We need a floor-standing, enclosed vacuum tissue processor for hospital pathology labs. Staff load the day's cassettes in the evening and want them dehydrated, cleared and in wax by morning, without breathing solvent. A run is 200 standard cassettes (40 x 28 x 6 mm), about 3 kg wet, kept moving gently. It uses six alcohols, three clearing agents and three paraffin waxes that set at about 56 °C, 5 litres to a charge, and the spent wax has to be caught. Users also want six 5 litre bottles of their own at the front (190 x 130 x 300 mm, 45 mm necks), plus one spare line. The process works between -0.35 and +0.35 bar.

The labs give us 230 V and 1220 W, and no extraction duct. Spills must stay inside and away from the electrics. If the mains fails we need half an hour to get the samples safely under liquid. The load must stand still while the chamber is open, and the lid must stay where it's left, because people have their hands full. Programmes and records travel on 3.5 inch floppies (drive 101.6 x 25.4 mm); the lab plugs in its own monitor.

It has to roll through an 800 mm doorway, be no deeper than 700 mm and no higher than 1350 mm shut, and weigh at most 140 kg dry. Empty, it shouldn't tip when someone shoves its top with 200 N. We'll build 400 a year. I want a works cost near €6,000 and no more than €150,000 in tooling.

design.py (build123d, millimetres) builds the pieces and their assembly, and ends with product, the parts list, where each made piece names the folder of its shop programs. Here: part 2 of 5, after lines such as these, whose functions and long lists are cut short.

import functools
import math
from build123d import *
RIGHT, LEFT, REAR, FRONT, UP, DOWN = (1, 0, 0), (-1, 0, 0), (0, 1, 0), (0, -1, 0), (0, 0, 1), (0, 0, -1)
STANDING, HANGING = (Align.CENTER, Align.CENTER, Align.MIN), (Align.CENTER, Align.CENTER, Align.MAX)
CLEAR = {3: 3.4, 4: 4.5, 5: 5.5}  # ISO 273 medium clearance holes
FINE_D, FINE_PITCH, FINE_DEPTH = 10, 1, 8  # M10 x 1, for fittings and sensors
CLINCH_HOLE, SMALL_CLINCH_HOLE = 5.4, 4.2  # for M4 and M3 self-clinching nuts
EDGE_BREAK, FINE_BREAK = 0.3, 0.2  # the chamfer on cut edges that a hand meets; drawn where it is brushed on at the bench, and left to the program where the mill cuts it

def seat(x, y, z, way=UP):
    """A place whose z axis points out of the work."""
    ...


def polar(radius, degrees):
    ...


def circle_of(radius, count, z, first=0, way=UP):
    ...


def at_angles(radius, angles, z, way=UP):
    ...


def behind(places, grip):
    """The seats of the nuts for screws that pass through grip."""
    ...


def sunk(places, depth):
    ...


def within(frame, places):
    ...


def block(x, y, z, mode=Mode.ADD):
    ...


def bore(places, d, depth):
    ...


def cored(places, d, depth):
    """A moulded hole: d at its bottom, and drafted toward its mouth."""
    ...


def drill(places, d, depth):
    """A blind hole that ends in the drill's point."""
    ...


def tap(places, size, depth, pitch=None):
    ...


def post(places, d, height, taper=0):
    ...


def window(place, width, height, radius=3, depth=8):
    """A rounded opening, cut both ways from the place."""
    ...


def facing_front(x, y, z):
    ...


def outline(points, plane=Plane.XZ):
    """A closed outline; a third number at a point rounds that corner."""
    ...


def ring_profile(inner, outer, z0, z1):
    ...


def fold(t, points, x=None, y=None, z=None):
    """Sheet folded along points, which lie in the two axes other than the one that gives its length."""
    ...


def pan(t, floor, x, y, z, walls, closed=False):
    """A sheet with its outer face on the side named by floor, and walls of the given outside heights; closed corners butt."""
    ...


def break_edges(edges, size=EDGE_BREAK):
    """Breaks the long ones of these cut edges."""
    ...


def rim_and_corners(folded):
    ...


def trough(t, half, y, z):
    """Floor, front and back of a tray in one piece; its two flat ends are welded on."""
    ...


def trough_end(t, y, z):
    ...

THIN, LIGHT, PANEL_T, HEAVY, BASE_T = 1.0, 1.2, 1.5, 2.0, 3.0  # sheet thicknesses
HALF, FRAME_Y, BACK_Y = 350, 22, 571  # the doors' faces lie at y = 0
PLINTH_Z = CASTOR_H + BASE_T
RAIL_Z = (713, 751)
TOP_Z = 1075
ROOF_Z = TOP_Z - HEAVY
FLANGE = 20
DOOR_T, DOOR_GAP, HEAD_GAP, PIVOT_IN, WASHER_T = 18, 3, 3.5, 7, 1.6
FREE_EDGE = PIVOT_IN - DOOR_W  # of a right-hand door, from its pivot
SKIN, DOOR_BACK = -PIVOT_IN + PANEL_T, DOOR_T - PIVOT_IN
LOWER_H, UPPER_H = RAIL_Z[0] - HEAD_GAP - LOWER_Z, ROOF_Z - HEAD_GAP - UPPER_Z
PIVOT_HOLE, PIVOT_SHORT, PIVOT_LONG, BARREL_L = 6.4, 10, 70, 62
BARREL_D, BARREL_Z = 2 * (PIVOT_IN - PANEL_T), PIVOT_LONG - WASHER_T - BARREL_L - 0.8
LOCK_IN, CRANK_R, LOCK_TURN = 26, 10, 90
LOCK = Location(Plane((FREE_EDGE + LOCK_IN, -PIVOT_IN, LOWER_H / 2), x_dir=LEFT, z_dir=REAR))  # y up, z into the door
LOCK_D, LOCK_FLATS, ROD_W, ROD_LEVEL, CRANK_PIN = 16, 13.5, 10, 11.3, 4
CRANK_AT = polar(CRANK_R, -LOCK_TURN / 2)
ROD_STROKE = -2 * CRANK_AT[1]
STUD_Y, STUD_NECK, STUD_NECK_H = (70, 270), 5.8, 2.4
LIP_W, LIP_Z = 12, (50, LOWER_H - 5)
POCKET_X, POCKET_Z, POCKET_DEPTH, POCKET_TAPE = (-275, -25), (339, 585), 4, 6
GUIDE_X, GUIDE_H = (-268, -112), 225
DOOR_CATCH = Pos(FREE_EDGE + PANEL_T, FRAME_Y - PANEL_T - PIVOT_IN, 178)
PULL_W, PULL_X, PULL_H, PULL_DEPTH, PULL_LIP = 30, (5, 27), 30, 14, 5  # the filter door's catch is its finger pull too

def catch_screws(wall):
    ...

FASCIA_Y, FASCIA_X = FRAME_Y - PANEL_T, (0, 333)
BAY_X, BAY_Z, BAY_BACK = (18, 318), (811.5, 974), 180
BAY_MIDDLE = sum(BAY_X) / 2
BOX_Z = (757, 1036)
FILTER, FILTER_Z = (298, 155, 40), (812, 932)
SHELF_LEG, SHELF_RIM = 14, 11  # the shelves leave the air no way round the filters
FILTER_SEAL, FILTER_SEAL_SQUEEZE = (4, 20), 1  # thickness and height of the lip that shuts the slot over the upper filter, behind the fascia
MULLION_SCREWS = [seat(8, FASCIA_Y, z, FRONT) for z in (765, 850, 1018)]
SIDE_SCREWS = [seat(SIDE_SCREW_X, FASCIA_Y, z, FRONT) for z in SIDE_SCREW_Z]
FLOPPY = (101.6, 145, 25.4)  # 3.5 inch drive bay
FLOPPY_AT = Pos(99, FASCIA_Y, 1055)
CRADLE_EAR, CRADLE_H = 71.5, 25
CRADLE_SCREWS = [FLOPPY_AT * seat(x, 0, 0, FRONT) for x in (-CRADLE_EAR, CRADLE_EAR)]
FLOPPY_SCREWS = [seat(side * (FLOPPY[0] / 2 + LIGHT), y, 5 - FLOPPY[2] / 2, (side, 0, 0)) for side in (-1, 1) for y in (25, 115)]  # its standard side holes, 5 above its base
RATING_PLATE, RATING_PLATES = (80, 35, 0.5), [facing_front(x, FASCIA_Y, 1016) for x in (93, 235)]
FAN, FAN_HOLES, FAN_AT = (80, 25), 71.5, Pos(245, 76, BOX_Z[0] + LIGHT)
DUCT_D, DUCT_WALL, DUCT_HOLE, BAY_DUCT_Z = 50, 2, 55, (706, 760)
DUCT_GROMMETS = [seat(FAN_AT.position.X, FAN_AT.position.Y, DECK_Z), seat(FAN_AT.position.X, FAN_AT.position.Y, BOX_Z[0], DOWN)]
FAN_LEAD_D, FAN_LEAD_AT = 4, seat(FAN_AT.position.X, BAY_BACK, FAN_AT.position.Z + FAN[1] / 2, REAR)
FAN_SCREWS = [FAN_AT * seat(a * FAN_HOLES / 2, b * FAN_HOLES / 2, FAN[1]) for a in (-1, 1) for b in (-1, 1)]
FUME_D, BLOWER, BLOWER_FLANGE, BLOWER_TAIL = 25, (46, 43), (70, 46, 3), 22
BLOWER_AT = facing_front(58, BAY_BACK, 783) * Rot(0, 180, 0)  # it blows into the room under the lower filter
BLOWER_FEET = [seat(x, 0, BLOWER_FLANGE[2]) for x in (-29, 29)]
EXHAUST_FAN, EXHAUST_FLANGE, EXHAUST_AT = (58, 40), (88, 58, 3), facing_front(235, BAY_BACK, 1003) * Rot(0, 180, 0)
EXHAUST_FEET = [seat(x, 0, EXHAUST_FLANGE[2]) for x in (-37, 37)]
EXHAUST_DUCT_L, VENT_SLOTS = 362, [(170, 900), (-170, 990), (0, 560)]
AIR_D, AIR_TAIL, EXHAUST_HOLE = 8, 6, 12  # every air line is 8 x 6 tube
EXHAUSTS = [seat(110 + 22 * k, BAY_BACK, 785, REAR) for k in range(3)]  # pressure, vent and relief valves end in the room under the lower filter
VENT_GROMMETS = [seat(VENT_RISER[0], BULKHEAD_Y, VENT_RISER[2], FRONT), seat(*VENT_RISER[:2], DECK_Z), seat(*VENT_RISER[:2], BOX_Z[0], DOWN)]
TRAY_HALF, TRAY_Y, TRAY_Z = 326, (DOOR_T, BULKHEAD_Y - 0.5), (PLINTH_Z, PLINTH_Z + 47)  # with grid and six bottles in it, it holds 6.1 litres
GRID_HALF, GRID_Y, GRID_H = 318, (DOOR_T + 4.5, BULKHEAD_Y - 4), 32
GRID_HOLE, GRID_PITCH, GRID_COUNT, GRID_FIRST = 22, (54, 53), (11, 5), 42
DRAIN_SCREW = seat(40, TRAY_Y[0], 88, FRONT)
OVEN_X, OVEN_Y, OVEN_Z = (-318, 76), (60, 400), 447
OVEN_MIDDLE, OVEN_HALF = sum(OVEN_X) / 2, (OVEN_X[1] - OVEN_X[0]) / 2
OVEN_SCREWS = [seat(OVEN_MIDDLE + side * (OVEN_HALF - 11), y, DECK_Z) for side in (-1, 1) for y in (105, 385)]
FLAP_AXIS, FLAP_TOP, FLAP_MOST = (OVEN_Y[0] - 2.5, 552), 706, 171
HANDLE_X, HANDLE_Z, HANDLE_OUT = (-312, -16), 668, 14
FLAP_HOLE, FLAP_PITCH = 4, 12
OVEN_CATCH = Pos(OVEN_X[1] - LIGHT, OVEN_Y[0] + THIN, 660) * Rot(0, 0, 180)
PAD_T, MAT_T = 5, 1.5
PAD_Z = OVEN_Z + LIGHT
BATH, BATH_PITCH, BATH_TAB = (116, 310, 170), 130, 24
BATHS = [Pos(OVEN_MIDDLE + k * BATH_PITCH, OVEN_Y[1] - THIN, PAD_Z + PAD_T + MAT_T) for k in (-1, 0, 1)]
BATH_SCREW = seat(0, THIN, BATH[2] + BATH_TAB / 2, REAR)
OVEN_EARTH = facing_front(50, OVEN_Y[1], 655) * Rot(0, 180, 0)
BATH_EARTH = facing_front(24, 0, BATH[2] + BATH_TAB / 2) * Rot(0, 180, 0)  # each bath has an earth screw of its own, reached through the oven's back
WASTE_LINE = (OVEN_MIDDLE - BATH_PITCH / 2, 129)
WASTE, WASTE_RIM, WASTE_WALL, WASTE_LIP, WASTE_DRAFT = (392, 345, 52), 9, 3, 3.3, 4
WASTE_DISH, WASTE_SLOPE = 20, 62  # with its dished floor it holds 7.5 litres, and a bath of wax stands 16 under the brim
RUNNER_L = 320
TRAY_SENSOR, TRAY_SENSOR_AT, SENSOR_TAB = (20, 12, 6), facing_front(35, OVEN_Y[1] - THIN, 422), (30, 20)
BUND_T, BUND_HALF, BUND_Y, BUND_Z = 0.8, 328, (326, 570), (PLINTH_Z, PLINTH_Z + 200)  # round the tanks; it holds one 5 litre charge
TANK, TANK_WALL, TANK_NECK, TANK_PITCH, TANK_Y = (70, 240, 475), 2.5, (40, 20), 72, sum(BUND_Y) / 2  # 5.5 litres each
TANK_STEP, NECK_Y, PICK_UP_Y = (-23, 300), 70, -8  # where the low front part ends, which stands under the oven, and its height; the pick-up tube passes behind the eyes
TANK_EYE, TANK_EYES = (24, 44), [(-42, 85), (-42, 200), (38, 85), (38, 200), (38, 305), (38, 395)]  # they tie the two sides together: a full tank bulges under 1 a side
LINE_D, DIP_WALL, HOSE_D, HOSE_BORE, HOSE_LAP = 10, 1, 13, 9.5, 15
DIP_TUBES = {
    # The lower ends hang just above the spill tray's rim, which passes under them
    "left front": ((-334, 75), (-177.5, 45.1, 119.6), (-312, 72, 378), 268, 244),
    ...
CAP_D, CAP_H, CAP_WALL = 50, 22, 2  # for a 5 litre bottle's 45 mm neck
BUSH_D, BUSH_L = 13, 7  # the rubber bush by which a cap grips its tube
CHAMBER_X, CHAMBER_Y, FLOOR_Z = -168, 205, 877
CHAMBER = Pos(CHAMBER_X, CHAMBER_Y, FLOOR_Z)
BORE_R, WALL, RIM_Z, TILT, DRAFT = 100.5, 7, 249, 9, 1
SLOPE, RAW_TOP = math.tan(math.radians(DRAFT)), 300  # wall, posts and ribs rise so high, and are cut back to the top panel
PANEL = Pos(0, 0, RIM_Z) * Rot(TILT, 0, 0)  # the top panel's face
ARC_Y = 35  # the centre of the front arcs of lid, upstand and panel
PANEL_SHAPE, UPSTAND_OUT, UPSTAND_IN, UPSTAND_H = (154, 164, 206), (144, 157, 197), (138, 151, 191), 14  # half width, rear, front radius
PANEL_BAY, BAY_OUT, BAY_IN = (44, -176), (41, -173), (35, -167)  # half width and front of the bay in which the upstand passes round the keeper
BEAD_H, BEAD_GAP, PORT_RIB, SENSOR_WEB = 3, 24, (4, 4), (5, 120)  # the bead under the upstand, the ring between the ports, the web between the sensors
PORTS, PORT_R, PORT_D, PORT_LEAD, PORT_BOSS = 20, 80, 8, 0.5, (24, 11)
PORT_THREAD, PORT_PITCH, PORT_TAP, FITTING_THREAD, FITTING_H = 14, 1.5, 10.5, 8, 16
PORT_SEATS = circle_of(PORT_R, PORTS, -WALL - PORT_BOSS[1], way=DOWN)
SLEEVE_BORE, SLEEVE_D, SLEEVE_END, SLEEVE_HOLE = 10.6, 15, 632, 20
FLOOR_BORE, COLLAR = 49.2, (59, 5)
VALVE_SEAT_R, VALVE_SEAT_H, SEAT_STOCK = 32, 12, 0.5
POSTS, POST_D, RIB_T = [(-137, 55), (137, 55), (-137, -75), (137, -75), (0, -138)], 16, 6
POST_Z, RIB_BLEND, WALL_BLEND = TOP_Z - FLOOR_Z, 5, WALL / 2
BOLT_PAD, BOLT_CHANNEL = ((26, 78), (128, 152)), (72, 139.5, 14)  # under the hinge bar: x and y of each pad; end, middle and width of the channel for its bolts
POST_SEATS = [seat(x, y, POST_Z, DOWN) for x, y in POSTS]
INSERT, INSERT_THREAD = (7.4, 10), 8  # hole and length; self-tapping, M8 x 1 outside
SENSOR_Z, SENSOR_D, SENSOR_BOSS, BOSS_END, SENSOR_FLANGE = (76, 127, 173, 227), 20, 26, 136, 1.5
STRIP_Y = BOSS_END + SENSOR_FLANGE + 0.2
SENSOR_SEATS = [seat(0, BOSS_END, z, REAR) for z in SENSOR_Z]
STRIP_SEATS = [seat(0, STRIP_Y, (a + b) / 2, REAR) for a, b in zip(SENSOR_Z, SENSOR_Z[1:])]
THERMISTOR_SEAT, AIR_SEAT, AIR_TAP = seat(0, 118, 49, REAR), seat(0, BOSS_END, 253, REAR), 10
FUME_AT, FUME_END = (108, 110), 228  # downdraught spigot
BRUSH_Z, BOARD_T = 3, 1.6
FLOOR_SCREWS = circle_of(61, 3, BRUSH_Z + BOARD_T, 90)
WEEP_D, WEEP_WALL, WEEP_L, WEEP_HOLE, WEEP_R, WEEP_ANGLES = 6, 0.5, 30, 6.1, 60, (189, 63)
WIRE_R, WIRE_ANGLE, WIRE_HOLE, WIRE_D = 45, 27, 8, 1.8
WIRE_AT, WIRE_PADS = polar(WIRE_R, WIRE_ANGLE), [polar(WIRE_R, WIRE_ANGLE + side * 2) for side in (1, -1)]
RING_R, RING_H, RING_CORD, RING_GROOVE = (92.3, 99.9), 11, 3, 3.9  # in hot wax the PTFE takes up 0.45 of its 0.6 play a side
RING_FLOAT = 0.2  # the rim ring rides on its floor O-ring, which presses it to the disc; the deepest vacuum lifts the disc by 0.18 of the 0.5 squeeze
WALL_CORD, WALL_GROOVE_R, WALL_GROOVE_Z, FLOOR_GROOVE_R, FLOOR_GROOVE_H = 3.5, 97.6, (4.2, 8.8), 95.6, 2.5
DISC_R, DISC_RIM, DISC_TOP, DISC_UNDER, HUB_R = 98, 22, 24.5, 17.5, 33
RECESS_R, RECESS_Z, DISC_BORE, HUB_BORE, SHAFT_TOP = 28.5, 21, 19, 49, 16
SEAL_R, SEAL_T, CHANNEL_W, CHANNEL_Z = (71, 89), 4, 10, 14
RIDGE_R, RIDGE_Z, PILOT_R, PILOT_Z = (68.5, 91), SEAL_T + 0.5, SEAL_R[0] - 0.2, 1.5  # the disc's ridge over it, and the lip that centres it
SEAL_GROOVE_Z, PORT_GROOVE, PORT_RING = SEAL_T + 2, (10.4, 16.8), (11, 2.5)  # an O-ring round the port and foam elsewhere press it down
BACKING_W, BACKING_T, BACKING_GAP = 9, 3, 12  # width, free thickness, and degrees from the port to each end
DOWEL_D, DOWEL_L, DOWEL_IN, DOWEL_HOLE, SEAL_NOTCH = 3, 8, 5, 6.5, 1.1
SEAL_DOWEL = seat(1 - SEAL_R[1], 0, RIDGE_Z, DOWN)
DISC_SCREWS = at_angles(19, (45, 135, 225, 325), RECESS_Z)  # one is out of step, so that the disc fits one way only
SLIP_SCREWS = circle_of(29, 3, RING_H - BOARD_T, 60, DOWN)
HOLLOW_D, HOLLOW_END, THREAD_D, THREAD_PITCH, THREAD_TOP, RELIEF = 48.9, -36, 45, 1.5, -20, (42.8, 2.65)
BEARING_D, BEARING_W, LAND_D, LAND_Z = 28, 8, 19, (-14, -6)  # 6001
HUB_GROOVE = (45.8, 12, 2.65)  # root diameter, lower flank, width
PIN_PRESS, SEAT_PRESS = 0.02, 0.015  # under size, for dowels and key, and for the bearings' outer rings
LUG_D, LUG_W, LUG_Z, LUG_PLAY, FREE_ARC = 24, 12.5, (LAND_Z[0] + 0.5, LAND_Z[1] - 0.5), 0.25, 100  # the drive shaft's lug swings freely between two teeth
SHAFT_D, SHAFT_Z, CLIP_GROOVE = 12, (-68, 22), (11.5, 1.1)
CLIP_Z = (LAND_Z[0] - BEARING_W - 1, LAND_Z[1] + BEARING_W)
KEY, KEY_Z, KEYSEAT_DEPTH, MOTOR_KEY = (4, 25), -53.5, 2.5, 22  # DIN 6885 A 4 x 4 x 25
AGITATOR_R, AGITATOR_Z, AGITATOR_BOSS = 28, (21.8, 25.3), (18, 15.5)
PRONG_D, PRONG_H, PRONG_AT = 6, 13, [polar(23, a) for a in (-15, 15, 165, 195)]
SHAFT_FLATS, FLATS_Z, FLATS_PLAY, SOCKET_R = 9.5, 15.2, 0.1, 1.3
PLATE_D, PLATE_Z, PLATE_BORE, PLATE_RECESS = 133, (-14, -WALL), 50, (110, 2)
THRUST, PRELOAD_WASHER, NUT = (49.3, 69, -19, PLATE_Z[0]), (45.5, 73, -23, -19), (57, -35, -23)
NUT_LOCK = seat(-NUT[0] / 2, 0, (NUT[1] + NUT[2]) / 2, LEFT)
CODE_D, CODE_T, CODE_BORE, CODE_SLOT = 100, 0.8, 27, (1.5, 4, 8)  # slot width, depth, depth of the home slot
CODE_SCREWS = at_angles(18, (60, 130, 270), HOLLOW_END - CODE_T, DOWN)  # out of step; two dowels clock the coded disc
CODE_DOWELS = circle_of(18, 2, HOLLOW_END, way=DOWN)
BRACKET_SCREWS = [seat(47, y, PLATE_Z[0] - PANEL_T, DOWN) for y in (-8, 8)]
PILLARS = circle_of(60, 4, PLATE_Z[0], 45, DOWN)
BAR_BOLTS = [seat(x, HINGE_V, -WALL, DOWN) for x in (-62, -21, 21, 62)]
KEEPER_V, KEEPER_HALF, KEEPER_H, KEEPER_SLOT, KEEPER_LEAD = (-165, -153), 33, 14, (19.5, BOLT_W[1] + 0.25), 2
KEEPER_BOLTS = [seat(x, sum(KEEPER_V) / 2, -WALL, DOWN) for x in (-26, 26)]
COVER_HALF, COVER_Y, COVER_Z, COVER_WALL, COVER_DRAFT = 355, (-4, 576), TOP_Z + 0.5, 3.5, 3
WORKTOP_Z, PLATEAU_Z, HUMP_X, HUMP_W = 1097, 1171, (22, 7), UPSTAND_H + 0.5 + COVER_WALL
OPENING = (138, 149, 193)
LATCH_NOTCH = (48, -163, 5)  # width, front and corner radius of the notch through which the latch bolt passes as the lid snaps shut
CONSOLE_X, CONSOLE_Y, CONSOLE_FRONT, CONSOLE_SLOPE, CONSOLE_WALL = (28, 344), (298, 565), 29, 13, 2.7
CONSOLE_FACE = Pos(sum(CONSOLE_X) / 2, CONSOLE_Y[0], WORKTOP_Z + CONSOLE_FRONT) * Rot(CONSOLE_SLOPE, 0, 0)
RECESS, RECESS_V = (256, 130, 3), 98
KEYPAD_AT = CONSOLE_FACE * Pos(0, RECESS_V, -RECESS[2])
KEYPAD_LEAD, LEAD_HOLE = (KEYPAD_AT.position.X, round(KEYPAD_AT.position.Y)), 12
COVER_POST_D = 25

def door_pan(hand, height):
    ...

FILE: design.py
def door_pivots(height):
    return [seat(0, 0, 0, DOWN), seat(0, 0, height)]


def make_left_door(brushed=True):
    with BuildPart() as door:
        door_pan(-1, LOWER_H)
        if brushed:
            break_edges(rim_and_corners(door))
    return door.part


def make_door_lip():
    edge = -FREE_EDGE - PANEL_T * 1.5
    with BuildPart() as lip:
        fold(PANEL_T, [(edge, SKIN + 3), (edge, DOOR_BACK + PANEL_T), (-FREE_EDGE + LIP_W, DOOR_BACK + PANEL_T)], z=LIP_Z)
    return lip.part


def make_right_door(brushed=True):
    with BuildPart() as door:
        door_pan(1, LOWER_H)
        with BuildSketch(Plane(LOCK)):
            Circle(LOCK_D / 2 + 0.1)
            Rectangle(LOCK_FLATS + 0.2, 2 * LOCK_D, mode=Mode.INTERSECT)
        extrude(amount=PANEL_T, mode=Mode.SUBTRACT)
        x = LOCK.position.X
        block((x - ROD_W / 2 - 1, x + ROD_W / 2 + 1), (ROD_LEVEL - PIVOT_IN - 1, DOOR_BACK), (0, LOWER_H), Mode.SUBTRACT)  # the rods' way out
        if brushed:
            break_edges(rim_and_corners(door))
    return door.part


def make_filter_door(brushed=True):
    with BuildPart() as door:
        door_pan(1, UPPER_H)
        bore(within(DOOR_CATCH, catch_screws(PANEL_T)), CLEAR[3], PANEL_T)
        window(facing_front(DOOR_CATCH.position.X + (sum(PULL_X) + PULL_LIP) / 2, SKIN, DOOR_CATCH.position.Z), PULL_X[1] - PULL_X[0] - PULL_LIP, PULL_H)
        if brushed:
            break_edges(rim_and_corners(door))
            break_edges(door.faces().sort_by(Axis.Y)[0].inner_wires()[0].edges())
    return door.part


def make_hinge_barrel():
    with BuildPart() as barrel:
        revolve(outline(ring_profile(PIVOT_HOLE, BARREL_D, 0, BARREL_L)), Axis.Z)
    return barrel.part


def make_lock_rod(brushed=True):
    """In the lock's frame, drawn back."""
    pin_y, half = CRANK_AT[1], ROD_W / 2
    with BuildPart() as rod:
        with BuildSketch(Plane.XY.offset(ROD_LEVEL)):
            add(outline([(1, pin_y - 6, 2), (17, pin_y - 6, 2), (17, 26, 4), (half, 26, 2), (half, LOWER_H / 2, 3), (-half, LOWER_H / 2, 3), (-half, 18, 2), (9, 18, 2), (9, pin_y + 6, 1), (1, pin_y + 6, 2)], Plane.XY))
            with Locations(((CRANK_AT[0] + CRANK_R) / 2, pin_y)):
                SlotCenterToCenter(CRANK_R - CRANK_AT[0] + 1, CRANK_PIN + 0.25, mode=Mode.SUBTRACT)
            with Locations(*[(0, y - ROD_STROKE / 2) for y in STUD_Y]):
                SlotCenterToCenter(ROD_STROKE - 0.2, STUD_NECK + 0.2, rotation=90, mode=Mode.SUBTRACT)
        extrude(amount=HEAVY)
        if brushed:
            break_edges([edge for face in rod.faces().filter_by(Axis.Z) for edge in face.outer_wire().edges()])
    return rod.part


GUIDE_STUD = [(0, PANEL_T), (5, PANEL_T), (5, ROD_LEVEL - 0.1), (STUD_NECK / 2, ROD_LEVEL - 0.1), (STUD_NECK / 2, ROD_LEVEL - 0.1 + STUD_NECK_H), (0, ROD_LEVEL - 0.1 + STUD_NECK_H)]
STUD_SCREW, STUD_TAP = seat(0, 0, GUIDE_STUD[-1][1]), 7


def make_guide_stud():
    with BuildPart() as stud:
        revolve(outline(GUIDE_STUD), Axis.Z)
        tap([STUD_SCREW], 4, STUD_TAP)
    return stud.part


def make_chart_pocket():
    with BuildPart() as pocket:
        block(POCKET_X, (SKIN + POCKET_DEPTH, SKIN + POCKET_DEPTH + THIN), POCKET_Z)
        fillet(pocket.edges().filter_by(Axis.Y), 3)
    return pocket.part


def make_pocket_spacer():
    """Foam tape along three edges of the pocket."""
    with BuildPart() as spacer:
        block(POCKET_X, (SKIN, SKIN + POCKET_DEPTH), POCKET_Z)
        fillet(spacer.edges().filter_by(Axis.Y).group_by(Axis.Z)[0], 3)
        block((POCKET_X[0] + POCKET_TAPE, POCKET_X[1] - POCKET_TAPE), (SKIN, SKIN + POCKET_DEPTH), (POCKET_Z[0] + POCKET_TAPE, POCKET_Z[1]), Mode.SUBTRACT)
    return spacer.part


def make_reference_guide():
    with BuildPart() as guide:
        block(GUIDE_X, (SKIN + 1, SKIN + POCKET_DEPTH - 1), (POCKET_Z[0] + POCKET_TAPE, POCKET_Z[0] + POCKET_TAPE + GUIDE_H))
    return guide.part


# ---------------------------------------------------------------- filter bay

def make_filter_fascia():
    with BuildPart() as fascia:
        block(FASCIA_X, (FASCIA_Y, FRAME_Y), (RAIL_Z[1] + 1, ROOF_Z - 0.5))
        fillet(fascia.edges().filter_by(Axis.Y), 2)
        window(facing_front(BAY_MIDDLE, FASCIA_Y, sum(BAY_Z) / 2), BAY_X[1] - BAY_X[0], BAY_Z[1] - BAY_Z[0], 0.5)
        window(facing_front(*FLOPPY_AT.position), FLOPPY[0] + 0.8, FLOPPY[2] + 0.8, 0.5)
        bore(MULLION_SCREWS + SIDE_SCREWS + CRADLE_SCREWS, CLEAR[4] + 0.5, PANEL_T)
    return fascia.part


BLOWER_SCREWS = within(BLOWER_AT, BLOWER_FEET) + within(EXHAUST_AT, EXHAUST_FEET)


def make_filter_box():
    """Floor, back and top in one piece; its two flat sides are seal welded on."""
    back, floor, top = BAY_BACK - LIGHT / 2, BOX_Z[0] + LIGHT / 2, BOX_Z[1] - LIGHT / 2
    with BuildPart() as box:
        fold(LIGHT, [(FRAME_Y, floor), (back, floor), (back, top), (FRAME_Y, top)], x=BAY_X)
        bore(DUCT_GROMMETS[1:], DUCT_HOLE, LIGHT)
        bore(VENT_GROMMETS[2:], SLEEVE_HOLE, LIGHT)
        bore(sunk(FAN_SCREWS, FAN[1]) + sunk(BLOWER_SCREWS, BLOWER_FLANGE[2]), CLINCH_HOLE, LIGHT)
        bore([BLOWER_AT], BLOWER[0] - 10, LIGHT)
        bore([EXHAUST_AT], EXHAUST_FAN[0] - 10, LIGHT)
        bore([*EXHAUSTS, FAN_LEAD_AT], EXHAUST_HOLE, LIGHT)
    return box.part


def make_filter_box_side():
    with BuildPart() as side:
        extrude(outline([(FRAME_Y, BOX_Z[0]), (BAY_BACK, BOX_Z[0], 2 * LIGHT), (BAY_BACK, BOX_Z[1], 2 * LIGHT), (FRAME_Y, BOX_Z[1])], Plane.YZ), LIGHT, dir=RIGHT)
    return side.part


def make_bay_duct():
    return ring(DUCT_D - 2 * DUCT_WALL, DUCT_D, *BAY_DUCT_Z)


def make_exhaust_duct():
    return ring(DUCT_D - 2 * DUCT_WALL, DUCT_D, 0, EXHAUST_DUCT_L)


def make_filter_shelf():
    half, (width, depth, _) = (BAY_X[1] - BAY_X[0]) / 2, FILTER
    with BuildPart() as shelf:
        pan(LIGHT, "+z", (-half, half), (0, BAY_BACK - FRAME_Y - LIGHT), 0, dict.fromkeys(("-x", "+x", "+y"), SHELF_LEG))
        window(seat(0, depth / 2, 0), width - 2 * SHELF_RIM, depth - 2 * SHELF_RIM)
    return shelf.part


def make_filter_seal():
    """Self-adhesive closed-cell foam tape; the filter's rim squeezes its free edge by a third."""
    (t, height), foot = FILTER_SEAL, FILTER_Z[1] + FILTER[2] - FILTER_SEAL_SQUEEZE
    with BuildPart() as seal:
        block(BAY_X, (FRAME_Y, FRAME_Y + t), (foot, foot + height))
    return seal.part


def make_drive_cradle():  # one each side of the drive
    inner = FLOPPY[0] / 2 + LIGHT / 2
    with BuildPart() as cradle:
        fold(LIGHT, [(CRADLE_EAR + 8, PANEL_T + LIGHT / 2), (inner, PANEL_T + LIGHT / 2), (inner, 130)], z=(-CRADLE_H / 2, CRADLE_H / 2))
        bore([seat(CRADLE_EAR, PANEL_T, 0, FRONT)], CLINCH_HOLE, LIGHT)
        bore(FLOPPY_SCREWS + within(Rot(0, 180, 0), FLOPPY_SCREWS), CLEAR[3], LIGHT)
    return cradle.part


def make_rating_plate(brushed=True):
    with BuildPart() as plate:
        with BuildSketch():
            RectangleRounded(*RATING_PLATE[:2], 2)
        extrude(amount=RATING_PLATE[2])
        if brushed:
            break_edges(plate.edges().group_by(Axis.Z)[-1], FINE_BREAK)
    return plate.part


# ---------------------------------------------------------------- bottle bay and wax oven

def make_spill_tray(brushed=True):
    with BuildPart() as tray:
        trough(THIN, TRAY_HALF, TRAY_Y, TRAY_Z)
        bore([DRAIN_SCREW], CLINCH_HOLE, THIN)
        if brushed:
            break_edges(tray.edges().group_by(Axis.Z)[-1])
    return tray.part


def make_spill_tray_end(brushed=True):
    with BuildPart() as end:
        trough_end(THIN, TRAY_Y, TRAY_Z)
        if brushed:
            break_edges(end.edges().group_by(Axis.Z)[-1])
    return end.part


def make_bund():
    with BuildPart() as bund:
        trough(BUND_T, BUND_HALF, BUND_Y, BUND_Z)
    return bund.part


def make_bund_end():
    with BuildPart() as end:
        trough_end(BUND_T, BUND_Y, BUND_Z)
    return end.part


def make_bottle_floor(brushed=True):
    top = PLINTH_Z + THIN + GRID_H
    with BuildPart() as floor:
        pan(PANEL_T, "+z", (-GRID_HALF, GRID_HALF), GRID_Y, top, dict.fromkeys(("-x", "+x", "-y", "+y"), GRID_H))
        with Locations((0, GRID_FIRST + GRID_PITCH[1] * (GRID_COUNT[1] - 1) / 2, top)), GridLocations(*GRID_PITCH, *GRID_COUNT):
            Hole(GRID_HOLE / 2, PANEL_T)
        if brushed:  # it is lifted out by its holes
            break_edges(floor.edges().filter_by(GeomType.CIRCLE).filter_by(lambda edge: edge.is_closed))
    return floor.part


def make_oven_shell():
    left, right, low, top = OVEN_X[0] + LIGHT / 2, OVEN_X[1] - LIGHT / 2, OVEN_Z + LIGHT / 2, RAIL_Z[0] - LIGHT / 2
    with BuildPart() as shell:
        fold(LIGHT, [(OVEN_X[0] + FLANGE, top), (left, top), (left, low), (right, low), (right, top), (OVEN_X[1] - FLANGE, top)], y=(OVEN_Y[0] + THIN, OVEN_Y[1] - THIN))
        bore(OVEN_SCREWS, CLINCH_HOLE, 4)
        bore([seat(*WASTE_LINE, PAD_Z)], LINE_D + 4, LIGHT)
        bore(within(OVEN_CATCH, catch_screws(LIGHT)), CLEAR[3], LIGHT)
    return shell.part


def make_oven_front(brushed=True):
    with BuildPart() as front:
        block(OVEN_X, (OVEN_Y[0], OVEN_Y[0] + THIN), (OVEN_Z, FLAP_AXIS[1] - 2.5))
        fillet(front.edges().filter_by(Axis.Y), 2 * LIGHT)
        if brushed:
            break_edges(front.faces().sort_by(Axis.Y)[0].edges())
    return front.part


def make_oven_back():
    with BuildPart() as back:
        block(OVEN_X, (OVEN_Y[1] - THIN, OVEN_Y[1]), (OVEN_Z - 10, RAIL_Z[0] - 8))  # its foot stops the waste tray
        x, _, z = TRAY_SENSOR_AT.position
        block((x - SENSOR_TAB[0] / 2, x + SENSOR_TAB[0] / 2), (OVEN_Y[1] - THIN, OVEN_Y[1]), (z - SENSOR_TAB[1] / 2, OVEN_Z))
        fillet(back.edges().filter_by(Axis.Y), 2 * LIGHT)
        for bath in BATHS:
            window(bath * BATH_EARTH * Pos(-7, 0, 0), 32, 14)  # its earth tag
            bore([bath * BATH_SCREW], CLEAR[4] + 0.5, THIN)
            window(bath * facing_front(0, 0, 2.5), 36, 14, 2)  # the heater's tail
        bore([OVEN_EARTH], CLINCH_HOLE, THIN)
    return back.part


def make_wax_flap():
    with BuildPart() as flap:
        block(OVEN_X, (OVEN_Y[0], OVEN_Y[0] + THIN), (FLAP_AXIS[1] + 2.5, FLAP_TOP))
        fillet(flap.edges().filter_by(Axis.Y), 2 * LIGHT)
        with BuildSketch(Plane.XZ.offset(-OVEN_Y[0])):
            with Locations((OVEN_MIDDLE - FLAP_PITCH / 4, 603), (OVEN_MIDDLE + FLAP_PITCH / 4, 603 + FLAP_PITCH * 0.75)), GridLocations(FLAP_PITCH, 1.5 * FLAP_PITCH, 29, 4):
                Circle(FLAP_HOLE / 2)
        extrude(amount=-THIN, mode=Mode.SUBTRACT)
    return flap.part


def make_flap_handle(brushed=True):
    face = OVEN_Y[0] - THIN / 2
    with BuildPart() as handle:
        fold(THIN, [(face, HANDLE_Z + 16), (face, HANDLE_Z), (face - HANDLE_OUT, HANDLE_Z), (face - HANDLE_OUT, HANDLE_Z - 9)], x=HANDLE_X)
        if brushed:
            lip, *_, top = handle.edges().filter_by(Axis.X).group_by(Axis.Z)
            break_edges([*lip, top.sort_by(Axis.Y)[0]])
    return handle.part


def make_tray_runner():
    with BuildPart() as runner:
        fold(THIN, [(-THIN / 2, 22), (-THIN / 2, -THIN / 2), (WASTE_RIM, -THIN / 2)], y=(-RUNNER_L / 2, RUNNER_L / 2))
    return runner.part


def waste_tub(inset):
    """Upside down, from its rim."""
    draft, slope = math.radians(WASTE_DRAFT), math.radians(WASTE_SLOPE)
    knee, floor = WASTE[2] - inset * math.tan((slope + draft) / 2), WASTE[2] + WASTE_DISH - inset
    side = knee * math.tan(draft)
    with BuildPart() as tub:
        for depth, drawn_in in ((0, 0), (knee, side), (floor, side + (floor - knee) * math.tan(slope))):
            with BuildSketch(Plane.XY.offset(depth - WASTE_WALL)):
                RectangleRounded(*(size - 2 * (WASTE_RIM + inset + drawn_in) for size in WASTE[:2]), 14 - inset)
        loft(ruled=True)
        fillet(tub.edges().filter_by(lambda e: e.bounding_box().min.Z > knee - WASTE_WALL - 0.01 and e.bounding_box().size.Z < 0.01), 7 - inset)
    return tub.part


def make_waste_wax_tray():
    with BuildPart() as tray:
        with BuildSketch(Plane.XY.offset(-WASTE_WALL)):
            Rectangle(*WASTE[:2])
        extrude(amount=WASTE_LIP)
        add(waste_tub(0))
        add(waste_tub(WASTE_WALL), mode=Mode.SUBTRACT)
    return tray.part


def make_oven_pad():
    with BuildPart() as pad:
        block((OVEN_X[0] + 3, OVEN_X[1] - 3), (OVEN_Y[0] + 4, OVEN_Y[1] - 4), (PAD_Z, PAD_Z + PAD_T))
        bore([seat(*WASTE_LINE, PAD_Z + PAD_T)], LINE_D + 4, PAD_T)
    return pad.part


def make_bath_wrap():
    width, length, height = BATH
    with BuildPart() as wrap:
        fold(THIN, [(THIN / 2 - length, height), (THIN / 2 - length, THIN / 2), (-THIN / 2, THIN / 2), (-THIN / 2, height + BATH_TAB)], x=(-width / 2, width / 2))
        bore([BATH_SCREW, BATH_EARTH], CLINCH_HOLE, 3)
    return wrap.part


def make_bath_side():
    with BuildPart() as side:
        trough_end(THIN, (-BATH[1], 0), (0, BATH[2]))
    return side.part


def tank_body(inset, neck):
    rear, top, corner, (step, shoulder) = TANK[1] / 2 - inset, TANK[2] - inset, 25 - inset, TANK_STEP
    side = [(-rear, inset, corner), (rear, inset, corner), (rear, top, corner), (step + inset, top, corner), (step + inset, shoulder - inset, 15 + inset), (-rear, shoulder - inset, corner)]
    with BuildPart() as tank:
        extrude(outline(side, Plane.YZ), TANK[0] / 2 - inset, both=True)
        fillet(tank.faces().filter_by(Axis.X).edges(), 14 - inset)
        post([seat(0, NECK_Y, TANK[2] - 15)], TANK_NECK[0] - 2 * inset, 15 + neck)
        fillet(tank.faces().filter_by(Plane.XY).sort_by(Axis.Z)[-2].inner_wires()[0].edges(), 2 + inset)
        waist, mouth, face = TANK_EYE[0] / 2 + inset, TANK_EYE[1] / 2 + inset, TANK[0] / 2 - inset
        half = [(waist, 0), (mouth, face, 4 - inset + TANK_WALL), (mouth + 7, face), (mouth + 7, face + 1), (0, face + 1)]
        with Locations(*[seat(0, y, z, RIGHT) for y, z in TANK_EYES]):
            add(turned(half + [(r, -x, *rest) for r, x, *rest in half[:0:-1]]), mode=Mode.SUBTRACT)
    return tank.part


def make_reagent_tank():
    with BuildPart() as tank:
        add(tank_body(0, TANK_NECK[1]))
        add(tank_body(TANK_WALL, TANK_NECK[1]), mode=Mode.SUBTRACT)
    return tank.part


def dip_tube(length):
    with BuildPart() as tube:
        revolve(outline(ring_profile(LINE_D - 2 * DIP_WALL, LINE_D, 0, length)), Axis.Z)
    return tube.part


def make_long_dip_tube():
    return dip_tube(DIP_TUBES["right red"][3])


def make_medium_dip_tube():
    return dip_tube(DIP_TUBES["middle blue"][3])


def make_short_dip_tube():  # short enough to pass under the waste wax tray in its bottle
    return dip_tube(DIP_TUBES["left rear"][3])


CAP_LEAN, CAP_BORE = CAP_H * math.tan(math.radians(1.5)), LINE_D + 0.5
BOTTLE_CAP = [(CAP_BORE / 2, 0), (CAP_D / 2 - CAP_LEAN, 0, 3), (CAP_D / 2, -CAP_H), (CAP_D / 2 - CAP_WALL, -CAP_H), (CAP_D / 2 - CAP_WALL - CAP_LEAN, -CAP_WALL, 1),
              (BUSH_D / 2 + 1.2, -CAP_WALL, 0.5), (BUSH_D / 2 + 1.1, -CAP_WALL - BUSH_L), (BUSH_D / 2 + 0.1, -CAP_WALL - BUSH_L), (BUSH_D / 2, -CAP_WALL, 0.5), (CAP_BORE / 2, -CAP_WALL)]
CAP_VENT = seat(14, 0, 0)


def make_bottle_cap():
    with BuildPart() as cap:
        revolve(outline(BOTTLE_CAP), Axis.Z)
        bore([CAP_VENT], 3, CAP_WALL)
    return cap.part


# ---------------------------------------------------------------- top covers

def shield(shape, grow=0.0):
    """A rectangle with an arc for its front: the outline of lid, upstand and top panel."""
    half, rear, radius = (size + grow for size in shape)
    corner = ARC_Y - math.sqrt(radius ** 2 - half ** 2)
    with BuildSketch(mode=Mode.PRIVATE) as sketch:
        with BuildLine():
            Polyline((half, corner), (half, rear), (-half, rear), (-half, corner))
            ThreePointArc((-half, corner), (0, ARC_Y - radius), (half, corner))
        make_face()
        fillet(sketch.vertices(), 5 + grow)
    return sketch.sketch


@functools.cache
def cover_body(inset):
    """The top cover as a solid; with inset, the room under it, which is the forming tool."""
    hump = Plane(CHAMBER * PANEL).offset(HUMP_W - inset)
    lean = (HUMP_X[0] - HUMP_X[1]) / (PLATEAU_Z - WORKTOP_Z)
    foot = HUMP_X[0] - inset * (math.hypot(1, lean) - lean)
    with BuildPart() as body:
        with BuildSketch(Plane.XY.offset(COVER_Z)):
            with Locations((0, sum(COVER_Y) / 2)):
                RectangleRounded(2 * (COVER_HALF - inset), COVER_Y[1] - COVER_Y[0] - 2 * inset, 16 - inset)
        extrude(amount=PLATEAU_Z - inset - COVER_Z, taper=COVER_DRAFT)
        split(bisect_by=hump, keep=Keep.BOTTOM)
        fillet(body.edges().filter_by(Axis.X).group_by(Axis.Z)[-1].sort_by(Axis.Y)[0], 60 - inset)
        step = [(foot, WORKTOP_Z - inset, 4 + inset), (2 * HALF, WORKTOP_Z - inset), (2 * HALF, WORKTOP_Z - inset + 100), (foot - 100 * lean, WORKTOP_Z - inset + 100)]
        extrude(outline(step), 2 * BACK_Y, both=True, mode=Mode.SUBTRACT)
        cheek = body.faces().filter_by(GeomType.PLANE).filter_by(lambda f: 0.1 < f.normal_at().Z < 0.3)[0]
        fillet([e for e in cheek.edges() if e.center().Z > WORKTOP_Z + 20 and 50 < e.center().Y < 520], 9 - inset)
        skirt = [f for f in body.faces() if abs(f.normal_at().Z - math.sin(math.radians(COVER_DRAFT))) < 0.005]
        rim = [e for f in skirt for e in f.edges() if e.bounding_box().min.Z > COVER_Z + 1]
        fillet(rim, 7.5 - inset)
    return body.part


def cover_opening():
    """From above, about the chamber's axis."""
    width, front, radius = LATCH_NOTCH
    with BuildSketch(mode=Mode.PRIVATE) as opening:
        add(shield(OPENING))
        with Locations((0, front)):
            RectangleRounded(width, 4 * radius, radius, align=(Align.CENTER, Align.MIN))
    return opening.sketch

def make_top_cover():
    with BuildPart() as cover:
        add(cover_body(0))
        add(cover_body(COVER_WALL), mode=Mode.SUBTRACT)
        extrude(Pos(CHAMBER_X, CHAMBER_Y, TOP_Z + 20) * cover_opening(), 100, mode=Mode.SUBTRACT)
        bore([seat(*KEYPAD_LEAD, WORKTOP_Z + 1)], LEAD_HOLE, 10)
    return cover.part


@functools.cache
def console_body(inset):
    with BuildPart() as body:
        with BuildSketch(Plane.XY.offset(WORKTOP_Z)):
            with Locations((sum(CONSOLE_X) / 2, sum(CONSOLE_Y) / 2)):
                RectangleRounded(CONSOLE_X[1] - CONSOLE_X[0] - 2 * inset, CONSOLE_Y[1] - CONSOLE_Y[0] - 2 * inset, 32 - inset)
        extrude(amount=100, taper=5)
        split(bisect_by=Plane(CONSOLE_FACE).offset(-inset), keep=Keep.BOTTOM)
        fillet(body.faces().sort_by(Axis.Z)[-1].edges(), 16 - inset)
        spread = inset * (math.sqrt(2) - 1)
        with BuildSketch(Plane(KEYPAD_AT).offset(-inset)):
            RectangleRounded(RECESS[0] + 2 * spread, RECESS[1] + 2 * spread, 8 + spread)
        extrude(amount=RECESS[2] + 1, taper=-45, mode=Mode.SUBTRACT)
        face = body.faces().filter_by(Plane(CONSOLE_FACE)).sort_by(Axis(CONSOLE_FACE))[-1]
        fillet(face.inner_wires()[0].edges(), 6 - inset)
    return body.part


def make_console():
    with BuildPart() as console:
        add(console_body(0))
        add(console_body(CONSOLE_WALL), mode=Mode.SUBTRACT)
        bore([KEYPAD_AT], LEAD_HOLE, 2 * CONSOLE_WALL)
    return console.part


POST_PILOT, POST_TOPS = (3.4, 14), (WORKTOP_Z - COVER_WALL - TOP_Z, PLATEAU_Z - COVER_WALL - TOP_Z)


def cover_post(height):
    with BuildPart() as block_:
        post([Pos()], COVER_POST_D, height)
        drill([seat(0, 0, 0, DOWN)], *POST_PILOT)
    return block_.part


def make_short_cover_post():
    return cover_post(POST_TOPS[0])


def make_tall_cover_post():
    return cover_post(POST_TOPS[1])


# ---------------------------------------------------------------- chamber

def chamber_room():
    """The drafted bore as moulded, from the floor to well above the rim. The step over the seat's stock stays as the rim ring's lead-in."""
    full, lead = BORE_R - SEAT_STOCK, VALVE_SEAT_H + 3
    stock = [(0, SEAT_STOCK), (full, SEAT_STOCK), (full + VALVE_SEAT_H * SLOPE, VALVE_SEAT_H)]
    with BuildPart() as room:
        revolve(outline([*stock, (BORE_R + lead * SLOPE, lead), (BORE_R + 320 * SLOPE, 320), (0, 320)]), Axis.Z)
    return room.part


def port_leads():
    """Chamfers on the ports, over which the port seal slides."""
    with BuildPart() as leads:
        with Locations(*circle_of(PORT_R, PORTS, SEAT_STOCK)):
            Cone(PORT_D / 2 - PORT_LEAD, PORT_D / 2 + PORT_LEAD + SEAT_STOCK, 2 * PORT_LEAD + SEAT_STOCK, align=HANGING)
    return leads.part


def keeper_bay(size, grow):
    with BuildSketch(mode=Mode.PRIVATE) as bay:
        with Locations((0, size[1] - grow)):
            RectangleRounded(2 * (size[0] + grow), 40, size[0] - KEEPER_HALF + grow, align=(Align.CENTER, Align.MIN))
    return bay.sketch


def panel_layer(shape, bay, w0, w1, widening):
    """A drafted prism of that outline between two planes that follow the top panel."""
    reach = 50
    with BuildPart() as layer:
        for plan, size in ((shield, shape), (keeper_bay, bay)):
            loft([Pos(0, 0, RIM_Z + k * reach) * plan(size, k * widening * reach * SLOPE) for k in (-1, 1)], ruled=True)
        split(bisect_by=Plane(PANEL).offset(w0), keep=Keep.TOP)
        split(bisect_by=Plane(PANEL).offset(w1), keep=Keep.BOTTOM)
    return layer.part


def ribbed_body():
    """Wall, top panel, posts and ribs; every inside corner between them is rounded by half the wall or more, for phenolic cracks at a notch."""
    outer, high = BORE_R + WALL, RAW_TOP
    with BuildPart() as body:
        revolve(outline([(0, -WALL), (outer - WALL * SLOPE, -WALL, 6), (outer + high * SLOPE, high), (0, high)]), Axis.Z)
        post([seat(x, y, POST_Z) for x, y in POSTS], POST_D, high - POST_Z, -DRAFT)
        for x, y in POSTS:  # a rib from each post to the wall
            rib = Plane((0, 0, 0), x_dir=(-y, x, 0), z_dir=(x, y, 0)).offset(BORE_R)
            flare = RIB_T / 2 + (high - POST_Z) * SLOPE
            extrude(outline([(-RIB_T / 2, POST_Z), (RIB_T / 2, POST_Z), (flare, high), (-flare, high)], rib), math.hypot(x, y) - BORE_R, dir=rib.z_dir)
        post([seat(*FUME_AT, FUME_END)], FUME_D, high - FUME_END, -DRAFT)
        split(bisect_by=Plane(PANEL).offset(-1), keep=Keep.BOTTOM)
        flanks = body.edges().filter_by(lambda edge: edge.geom_type not in (GeomType.LINE, GeomType.CIRCLE) and edge.bounding_box().min.Z < POST_Z + 1)
        feet = body.edges().filter_by(GeomType.CIRCLE).filter_by(lambda edge: edge.radius > outer and abs(edge.center().Z - POST_Z) < 1)
        fillet(flanks + feet, RIB_BLEND)
        add(panel_layer(PANEL_SHAPE, PANEL_BAY, -WALL, 0, 1))
        underside = body.faces().filter_by(Plane(PANEL)).sort_by(Axis(PANEL))[0]
        fillet([edge for wire in underside.inner_wires() for edge in wire.edges()], WALL_BLEND)
    return body.part


@functools.cache
def moulded_vessel():
    high = RAW_TOP
    with BuildPart() as vessel:
        for places, d in ((SENSOR_SEATS, SENSOR_BOSS), (STRIP_SEATS, 9), ([AIR_SEAT], 18), ([THERMISTOR_SEAT], 17)):
            post([p * Rot(180, 0, 0) for p in places], d, places[0].position.Y - BORE_R + 2, -DRAFT)
        half, tip = SENSOR_WEB[0] / 2, SENSOR_WEB[1]
        root = half + (tip - BORE_R) * SLOPE
        extrude(outline([(-root, BORE_R), (root, BORE_R), (half, tip), (-half, tip)], Plane.XY.offset(SENSOR_Z[0])), SENSOR_Z[-1] - SENSOR_Z[0], dir=UP)
        split(bisect_by=Plane(PANEL).offset(-1), keep=Keep.BOTTOM)
        add(ribbed_body())
        with BuildPart(mode=Mode.PRIVATE) as upstand:  # unbroken, so that drips stay on the panel
            add(panel_layer(UPSTAND_OUT, BAY_OUT, -1, UPSTAND_H, -1))
            add(panel_layer(UPSTAND_IN, BAY_IN, -2, UPSTAND_H + 1, 1), mode=Mode.SUBTRACT)
        add(upstand.part)
        with BuildPart(mode=Mode.PRIVATE) as bead:
            add(panel_layer(UPSTAND_OUT, BAY_OUT, -WALL - BEAD_H, -1, 1))
            add(panel_layer(UPSTAND_IN, BAY_IN, -WALL - BEAD_H - 1, 0, -1), mode=Mode.SUBTRACT)
            extrude(outline([(-BEAD_GAP - 2, POST_Z), (BEAD_GAP + 2, POST_Z), (BEAD_GAP, high), (-BEAD_GAP, high)]), 200, dir=REAR, mode=Mode.SUBTRACT)
        add(bead.part)
        with BuildPart(mode=Mode.PRIVATE) as pads:  # under the hinge bar
            end, middle, width = BOLT_CHANNEL
            for side in (-1, 1):
                block([side * x for x in BOLT_PAD[0]], BOLT_PAD[1], (POST_Z, high))
            window(seat(0, middle, RIM_Z), 2 * end, width, 3, high - RIM_Z)
            split(bisect_by=Plane(PANEL).offset(-WALL - BEAD_H), keep=Keep.TOP)
            split(bisect_by=Plane(PANEL).offset(-1), keep=Keep.BOTTOM)
        add(pads.part)
        add(chamber_room(), mode=Mode.SUBTRACT)
        post([seat(0, 0, 0)], *COLLAR, 2)
        post(circle_of(PORT_R, PORTS, -WALL, way=DOWN), *PORT_BOSS, 2)
        half, foot = PORT_RIB[0] / 2, -WALL - PORT_RIB[1]
        revolve(outline([(PORT_R - half, foot), (PORT_R + half, foot), (PORT_R + half + 0.2, -WALL), (PORT_R - half - 0.2, -WALL)]), Axis.Z)
        cored(PORT_SEATS, PORT_D, WALL + PORT_BOSS[1])
        add(port_leads(), mode=Mode.SUBTRACT)
        cored([seat(0, 0, COLLAR[1])], FLOOR_BORE, COLLAR[1])
        cored([seat(0, 0, -WALL, DOWN)], FLOOR_BORE, WALL)
        with Locations(seat(*FUME_AT, FUME_END)):
            Cone(FUME_D / 2 - 3, FUME_D / 2 - 3 + 50 * SLOPE, 50, align=STANDING, mode=Mode.SUBTRACT)
        bore(SENSOR_SEATS, SENSOR_D + 0.3, 40)
        bore(STRIP_SEATS, 3, 12)
        bore([AIR_SEAT], 7, 40)
    return vessel.part


VESSEL_HOLES = [(behind(FLOOR_SCREWS, BOARD_T + BRUSH_Z + WALL), CLEAR[4], WALL + 1), ([seat(*WIRE_AT, -WALL, DOWN)], WIRE_HOLE, WALL + 1),
                (at_angles(WEEP_R, WEEP_ANGLES, -WALL, DOWN), WEEP_HOLE, WALL + 1), (POST_SEATS, INSERT[0], INSERT[1] + 2)]


def make_vessel():
    with BuildPart() as vessel:
        add(moulded_vessel())
        revolve(outline(ring_profile(2 * VALVE_SEAT_R, 2 * BORE_R, 0, 2 * VALVE_SEAT_H)), Axis.Z, mode=Mode.SUBTRACT)
        bore(within(PANEL, BAR_BOLTS + KEEPER_BOLTS), CLEAR[5], WALL)
        bore([THERMISTOR_SEAT], FINE_D, 20)
        tap(PORT_SEATS, PORT_THREAD, PORT_TAP, PORT_PITCH)
        tap([AIR_SEAT], FINE_D, AIR_TAP, FINE_PITCH)
        for drilled in VESSEL_HOLES:
            drill(*drilled)
    return vessel.part


def make_weep_tube():
    return ring(WEEP_D - 2 * WEEP_WALL, WEEP_D, 0, WEEP_L)


def make_sensor_strip():
    with BuildPart() as plate:
        block((-13, 13), (STRIP_Y, STRIP_Y + PANEL_T), (SENSOR_Z[0] - 12, SENSOR_Z[-1] + 12))
        fillet(plate.edges().filter_by(Axis.Y), 5)
        bore(sunk(SENSOR_SEATS, BOSS_END - STRIP_Y - PANEL_T), 12, PANEL_T)
        bore(sunk(STRIP_SEATS, -PANEL_T), CLEAR[4], PANEL_T)
    return plate.part


RIM_RING = [(RING_R[0], RING_FLOAT), (RING_R[1], RING_FLOAT), (RING_R[1], WALL_GROOVE_Z[0]), (WALL_GROOVE_R, WALL_GROOVE_Z[0]),
            (WALL_GROOVE_R, WALL_GROOVE_Z[1]), (RING_R[1], WALL_GROOVE_Z[1]), (RING_R[1], RING_H), (RING_R[0], RING_H)]


def make_rim_ring():
    with BuildPart() as ring:
        revolve(outline(RIM_RING), Axis.Z)
        revolve(outline(ring_profile(2 * FLOOR_GROOVE_R - RING_GROOVE, 2 * FLOOR_GROOVE_R + RING_GROOVE, 0, FLOOR_GROOVE_H)), Axis.Z, mode=Mode.SUBTRACT)
    return ring.part


DISC_TOP_SIDE = [(DISC_R, DISC_RIM), (RECESS_R, DISC_TOP), (RECESS_R, RECESS_Z), (DISC_BORE / 2, RECESS_Z)]
HUB_SOCKET = [(DISC_BORE / 2, SHAFT_TOP), (HUB_BORE / 2, SHAFT_TOP), (HUB_BORE / 2, RING_H + 0.8), (HUB_BORE / 2 + 0.8, RING_H)]
DISC_RIDGE = [(RIDGE_R[0], RING_H), (RIDGE_R[0], PILOT_Z), (PILOT_R, PILOT_Z), (PILOT_R, RIDGE_Z), (RIDGE_R[1], RIDGE_Z), (RIDGE_R[1], RING_H), (DISC_R, RING_H)]
CSK, SLIP_TAP = 9, 5.5


def backing_outline(grow=0.0):
    with BuildSketch(mode=Mode.PRIVATE) as backing:
        Circle(PORT_R + BACKING_W / 2 + grow)
        Circle(PORT_R - BACKING_W / 2 - grow, mode=Mode.SUBTRACT)
        Polygon((0, 0), polar(2 * PORT_R, -BACKING_GAP), polar(2 * PORT_R, BACKING_GAP), align=None, mode=Mode.SUBTRACT)
        with Locations(*[polar(PORT_R, side * BACKING_GAP) for side in (-1, 1)]):
            Circle(BACKING_W / 2 + grow)
    return backing.sketch


def make_valve_disc():
    with BuildPart() as disc:
        revolve(outline([*DISC_RIDGE, *DISC_TOP_SIDE, *HUB_SOCKET]), Axis.Z)
        revolve(outline(ring_profile(2 * HUB_R, 2 * RIDGE_R[0], RING_H, DISC_UNDER)), Axis.Z, mode=Mode.SUBTRACT)  # the heater's pocket
        with BuildSketch(Plane.XY.offset(RIDGE_Z)):
            add(backing_outline(0.5))
            with Locations((PORT_R, 0)):
                Circle(PORT_GROOVE[1] / 2)
                Circle(PORT_GROOVE[0] / 2, mode=Mode.SUBTRACT)
        extrude(amount=SEAL_GROOVE_Z - RIDGE_Z, mode=Mode.SUBTRACT)
        drill([SEAL_DOWEL], DOWEL_D - PIN_PRESS, DOWEL_HOLE)
        with BuildSketch(Plane.XY.offset(CHANNEL_Z)):  # drains the gutter round the rim to the port
            with Locations((PORT_R + 15, 0)):
                SlotCenterToCenter(30, CHANNEL_W)
        extrude(amount=15, mode=Mode.SUBTRACT)
        bore([seat(PORT_R, 0, CHANNEL_Z)], PORT_D, CHANNEL_Z)
        with Locations(*DISC_SCREWS):
            CounterSinkHole(CLEAR[4] / 2, CSK / 2, RECESS_Z - SHAFT_TOP, 90)
        tap(sunk(SLIP_SCREWS, BOARD_T), 3, SLIP_TAP)
    return disc.part


def make_port_seal():
    with BuildPart() as seal:
        with BuildSketch():
            Circle(SEAL_R[1])
            Circle(SEAL_R[0], mode=Mode.SUBTRACT)
            with Locations((PORT_R, 0)):
                Circle(PORT_D / 2, mode=Mode.SUBTRACT)
            with Locations((-SEAL_R[1], 0)):  # the dowel's notch lets the ring grow
                SlotCenterToCenter(2 * SEAL_NOTCH, DOWEL_D + 0.1, mode=Mode.SUBTRACT)
        extrude(amount=SEAL_T)
    return seal.part


def make_seal_backing():
    """Closed-cell fluoroelastomer foam, self-adhesive on the disc's side, squeezed by a third."""
    with BuildPart() as backing:
        extrude(Pos(0, 0, SEAL_GROOVE_Z - BACKING_T) * backing_outline(), BACKING_T, dir=UP)
    return backing.part


HOLLOW_OUTSIDE = [(THREAD_D / 2 - 1.2, HOLLOW_END), (THREAD_D / 2, HOLLOW_END + 1.2), (THREAD_D / 2, THREAD_TOP), (RELIEF[0] / 2, THREAD_TOP), (RELIEF[0] / 2, THREAD_TOP + RELIEF[1]),
                  (HOLLOW_D / 2 - 0.5, THREAD_TOP + RELIEF[1]), (HOLLOW_D / 2, THREAD_TOP + RELIEF[1] + 0.5), (HOLLOW_D / 2, HUB_GROOVE[1]), (HUB_GROOVE[0] / 2, HUB_GROOVE[1]),
                  (HUB_GROOVE[0] / 2, HUB_GROOVE[1] + HUB_GROOVE[2]), (HOLLOW_D / 2, HUB_GROOVE[1] + HUB_GROOVE[2]), (HOLLOW_D / 2, SHAFT_TOP - 0.4), (HOLLOW_D / 2 - 0.4, SHAFT_TOP)]
SEAT_R = (BEARING_D - SEAT_PRESS) / 2
HOLLOW_INSIDE = [(SEAT_R + 0.8, SHAFT_TOP), (SEAT_R, SHAFT_TOP - 0.8), (SEAT_R, LAND_Z[1]), (LAND_D / 2, LAND_Z[1]), (LAND_D / 2, LAND_Z[0]),
                 (SEAT_R, LAND_Z[0]), (SEAT_R, HOLLOW_END + 0.8), (SEAT_R + 0.8, HOLLOW_END)]
HOLLOW_TAPS = [(sunk(DISC_SCREWS, RECESS_Z - SHAFT_TOP), 4, 9), (sunk(CODE_SCREWS, CODE_T), 3, 7)]


def lug_way():
    """The opening in the hollow shaft's land: round but for two teeth, whose flanks lie flat on the lug at each end of its free arc."""
    tip, (across, out) = LUG_W / 2 / math.cos(math.radians(FREE_ARC / 2)), polar(LUG_W, FREE_ARC / 2)
    with BuildSketch(mode=Mode.PRIVATE) as way:
        Circle(LUG_D / 2 + LUG_PLAY)
        with PolarLocations(0, 2):
            Polygon((0, tip), (across, tip + out), (-across, tip + out), align=None, mode=Mode.SUBTRACT)
    return way.sketch


def make_hollow_shaft():
    with BuildPart() as shaft:
        revolve(outline(HOLLOW_OUTSIDE + HOLLOW_INSIDE), Axis.Z)
        extrude(Pos(0, 0, LAND_Z[0]) * lug_way(), LAND_Z[1] - LAND_Z[0], dir=UP, mode=Mode.SUBTRACT)
        drill(CODE_DOWELS, DOWEL_D - PIN_PRESS, DOWEL_HOLE)
        for places, size, depth in HOLLOW_TAPS:
            tap(places, size, depth)
    return shaft.part


CLIP_GROOVES = [(CLIP_Z[0] + 1 - CLIP_GROOVE[1], CLIP_Z[0] + 1), (CLIP_Z[1], CLIP_Z[1] + CLIP_GROOVE[1])]
DRIVE_SHAFT = [(0, SHAFT_Z[0]), (SHAFT_D / 2 - 0.5, SHAFT_Z[0]), (SHAFT_D / 2, SHAFT_Z[0] + 0.5), *ring_profile(SHAFT_D, LUG_D, *LUG_Z),
               (SHAFT_D / 2, SHAFT_Z[1] - 0.5), (SHAFT_D / 2 - 0.5, SHAFT_Z[1]), (0, SHAFT_Z[1])]
SHAFT_TAP, KEYSEAT_W, CENTRE_DEPTH = 11, KEY[0] - PIN_PRESS, 3


def make_drive_shaft():
    with BuildPart() as shaft:
        revolve(outline(DRIVE_SHAFT), Axis.Z)
        for groove in CLIP_GROOVES:
            revolve(outline(ring_profile(CLIP_GROOVE[0], SHAFT_D + 1, *groove)), Axis.Z, mode=Mode.SUBTRACT)
        tap([seat(0, 0, SHAFT_Z[1])], 4, SHAFT_TAP)
        with Locations((0, 0, SHAFT_Z[0])):  # the centre hole stays in
            Cone(CENTRE_DEPTH * math.tan(math.radians(30)), 0, CENTRE_DEPTH, align=STANDING, mode=Mode.SUBTRACT)
        for side in (-1, 1):
            across, beyond = (-SHAFT_D, SHAFT_D), (side * SHAFT_FLATS / 2, side * SHAFT_D)
            block(across, beyond, (FLATS_Z, SHAFT_Z[1]), Mode.SUBTRACT)
            block(beyond, across, (FLATS_Z, SHAFT_Z[1]), Mode.SUBTRACT)
            block((-LUG_D, LUG_D), (side * LUG_W / 2, side * LUG_D), LAND_Z, Mode.SUBTRACT)
        with BuildSketch(Plane.YZ.offset(SHAFT_D / 2)):
            with Locations((0, KEY_Z)):
                SlotOverall(KEY[1], KEYSEAT_W, rotation=90)
        extrude(amount=-KEYSEAT_DEPTH, mode=Mode.SUBTRACT)
    return shaft.part


AGITATOR = [(CLEAR[4] / 2, AGITATOR_Z[1] - (CSK - CLEAR[4]) / 2), (CLEAR[4] / 2, AGITATOR_BOSS[1]), (AGITATOR_BOSS[0] / 2, AGITATOR_BOSS[1]),
            (AGITATOR_BOSS[0] / 2, AGITATOR_Z[0]), (AGITATOR_R, AGITATOR_Z[0]), (AGITATOR_R, AGITATOR_Z[1]), (CSK / 2, AGITATOR_Z[1])]
PRONG_HOLES, WELD_CHAMFER = [seat(x, y, AGITATOR_Z[0], DOWN) for x, y in PRONG_AT], 7  # the prongs are plug welded from below, and dressed flush


def drive_socket():
    with BuildSketch(mode=Mode.PRIVATE) as socket:
        RectangleRounded(SHAFT_FLATS + FLATS_PLAY, SHAFT_FLATS + FLATS_PLAY, SOCKET_R)
    return socket.sketch


def make_agitator():
    with BuildPart() as agitator:
        revolve(outline(AGITATOR), Axis.Z)
        with Locations(*PRONG_HOLES):
            CounterSinkHole((PRONG_D - 1) / 2, WELD_CHAMFER / 2, AGITATOR_Z[1] - AGITATOR_Z[0], 90)
        extrude(drive_socket(), SHAFT_Z[1], dir=UP, mode=Mode.SUBTRACT)
    return agitator.part


PRONG_SHANK = (PRONG_D - 1.05, AGITATOR_Z[1] - AGITATOR_Z[0] - 0.1)
PRONG = [(0, -PRONG_SHANK[1]), (PRONG_SHANK[0] / 2 - 0.3, -PRONG_SHANK[1]), (PRONG_SHANK[0] / 2, 0.3 - PRONG_SHANK[1]), (PRONG_SHANK[0] / 2, 0), (PRONG_D / 2, 0),
         (PRONG_D / 2, PRONG_H - 3.5), (0.6, PRONG_H), (0, PRONG_H)]  # pointed, to find the carrier's holes


def make_prong():
    with BuildPart() as prong:
        revolve(outline(PRONG), Axis.Z)
    return prong.part


COVER_PLATE = [(PLATE_BORE / 2, PLATE_Z[0]), (PLATE_D / 2, PLATE_Z[0]), (PLATE_D / 2, PLATE_Z[1]), (PLATE_RECESS[0] / 2, PLATE_Z[1]),
               (PLATE_RECESS[0] / 2, PLATE_Z[1] - PLATE_RECESS[1]), (PLATE_BORE / 2, PLATE_Z[1] - PLATE_RECESS[1])]
PLATE_TAPS = {5: PILLARS, 4: [seat(p.position.X, p.position.Y, PLATE_Z[0], DOWN) for p in FLOOR_SCREWS], 3: sunk(BRACKET_SCREWS, PANEL_T)}

PLATE_HOLES = [([seat(*WIRE_AT, PLATE_Z[0], DOWN)], WIRE_HOLE), (at_angles(WEEP_R, WEEP_ANGLES, PLATE_Z[0], DOWN), WEEP_D + 1)]


def make_cover_plate():
    with BuildPart() as plate:
        revolve(outline(COVER_PLATE), Axis.Z)
        for size, places in PLATE_TAPS.items():
            bore(places, size, WALL)
        for places, d in PLATE_HOLES:
            bore(places, d, WALL)
    return plate.part


def ring(inner, outer, z0, z1):
    with BuildPart() as part:
        revolve(outline(ring_profile(inner, outer, z0, z1)), Axis.Z)
    return part.part


def make_thrust_ring():
    return ring(*THRUST)


def make_preload_washer():
    return ring(*PRELOAD_WASHER)


SPANNER_HOLE, SPANNER_HOLES = (5, 3), [seat(0, side * NUT[0] / 2, NUT_LOCK.position.Z, (0, side, 0)) for side in (-1, 1)]


def make_preload_nut():
    with BuildPart() as nut:
        revolve(outline(ring_profile(THREAD_D, *NUT)), Axis.Z)
        bore([NUT_LOCK], 4, (NUT[0] - THREAD_D) / 2 + 1)
        drill(SPANNER_HOLES, *SPANNER_HOLE)
    return nut.part


def make_coded_disc():
    width, depth, home = CODE_SLOT
    with BuildPart() as disc:
        with BuildSketch(Plane.XY.offset(HOLLOW_END - CODE_T)):
            Circle(CODE_D / 2)
            Circle(CODE_BORE / 2, mode=Mode.SUBTRACT)
            with PolarLocations(CODE_D / 2, 2 * PORTS):  # one for each port and each land
                Rectangle(2 * depth, width, mode=Mode.SUBTRACT)
            with Locations((CODE_D / 2, 0)):
                Rectangle(2 * home, width, mode=Mode.SUBTRACT)
        extrude(amount=CODE_T)
        bore(CODE_SCREWS, CLEAR[3], CODE_T)
        bore(sunk(CODE_DOWELS, -CODE_T), DOWEL_D + 0.1, CODE_T)
    return disc.part
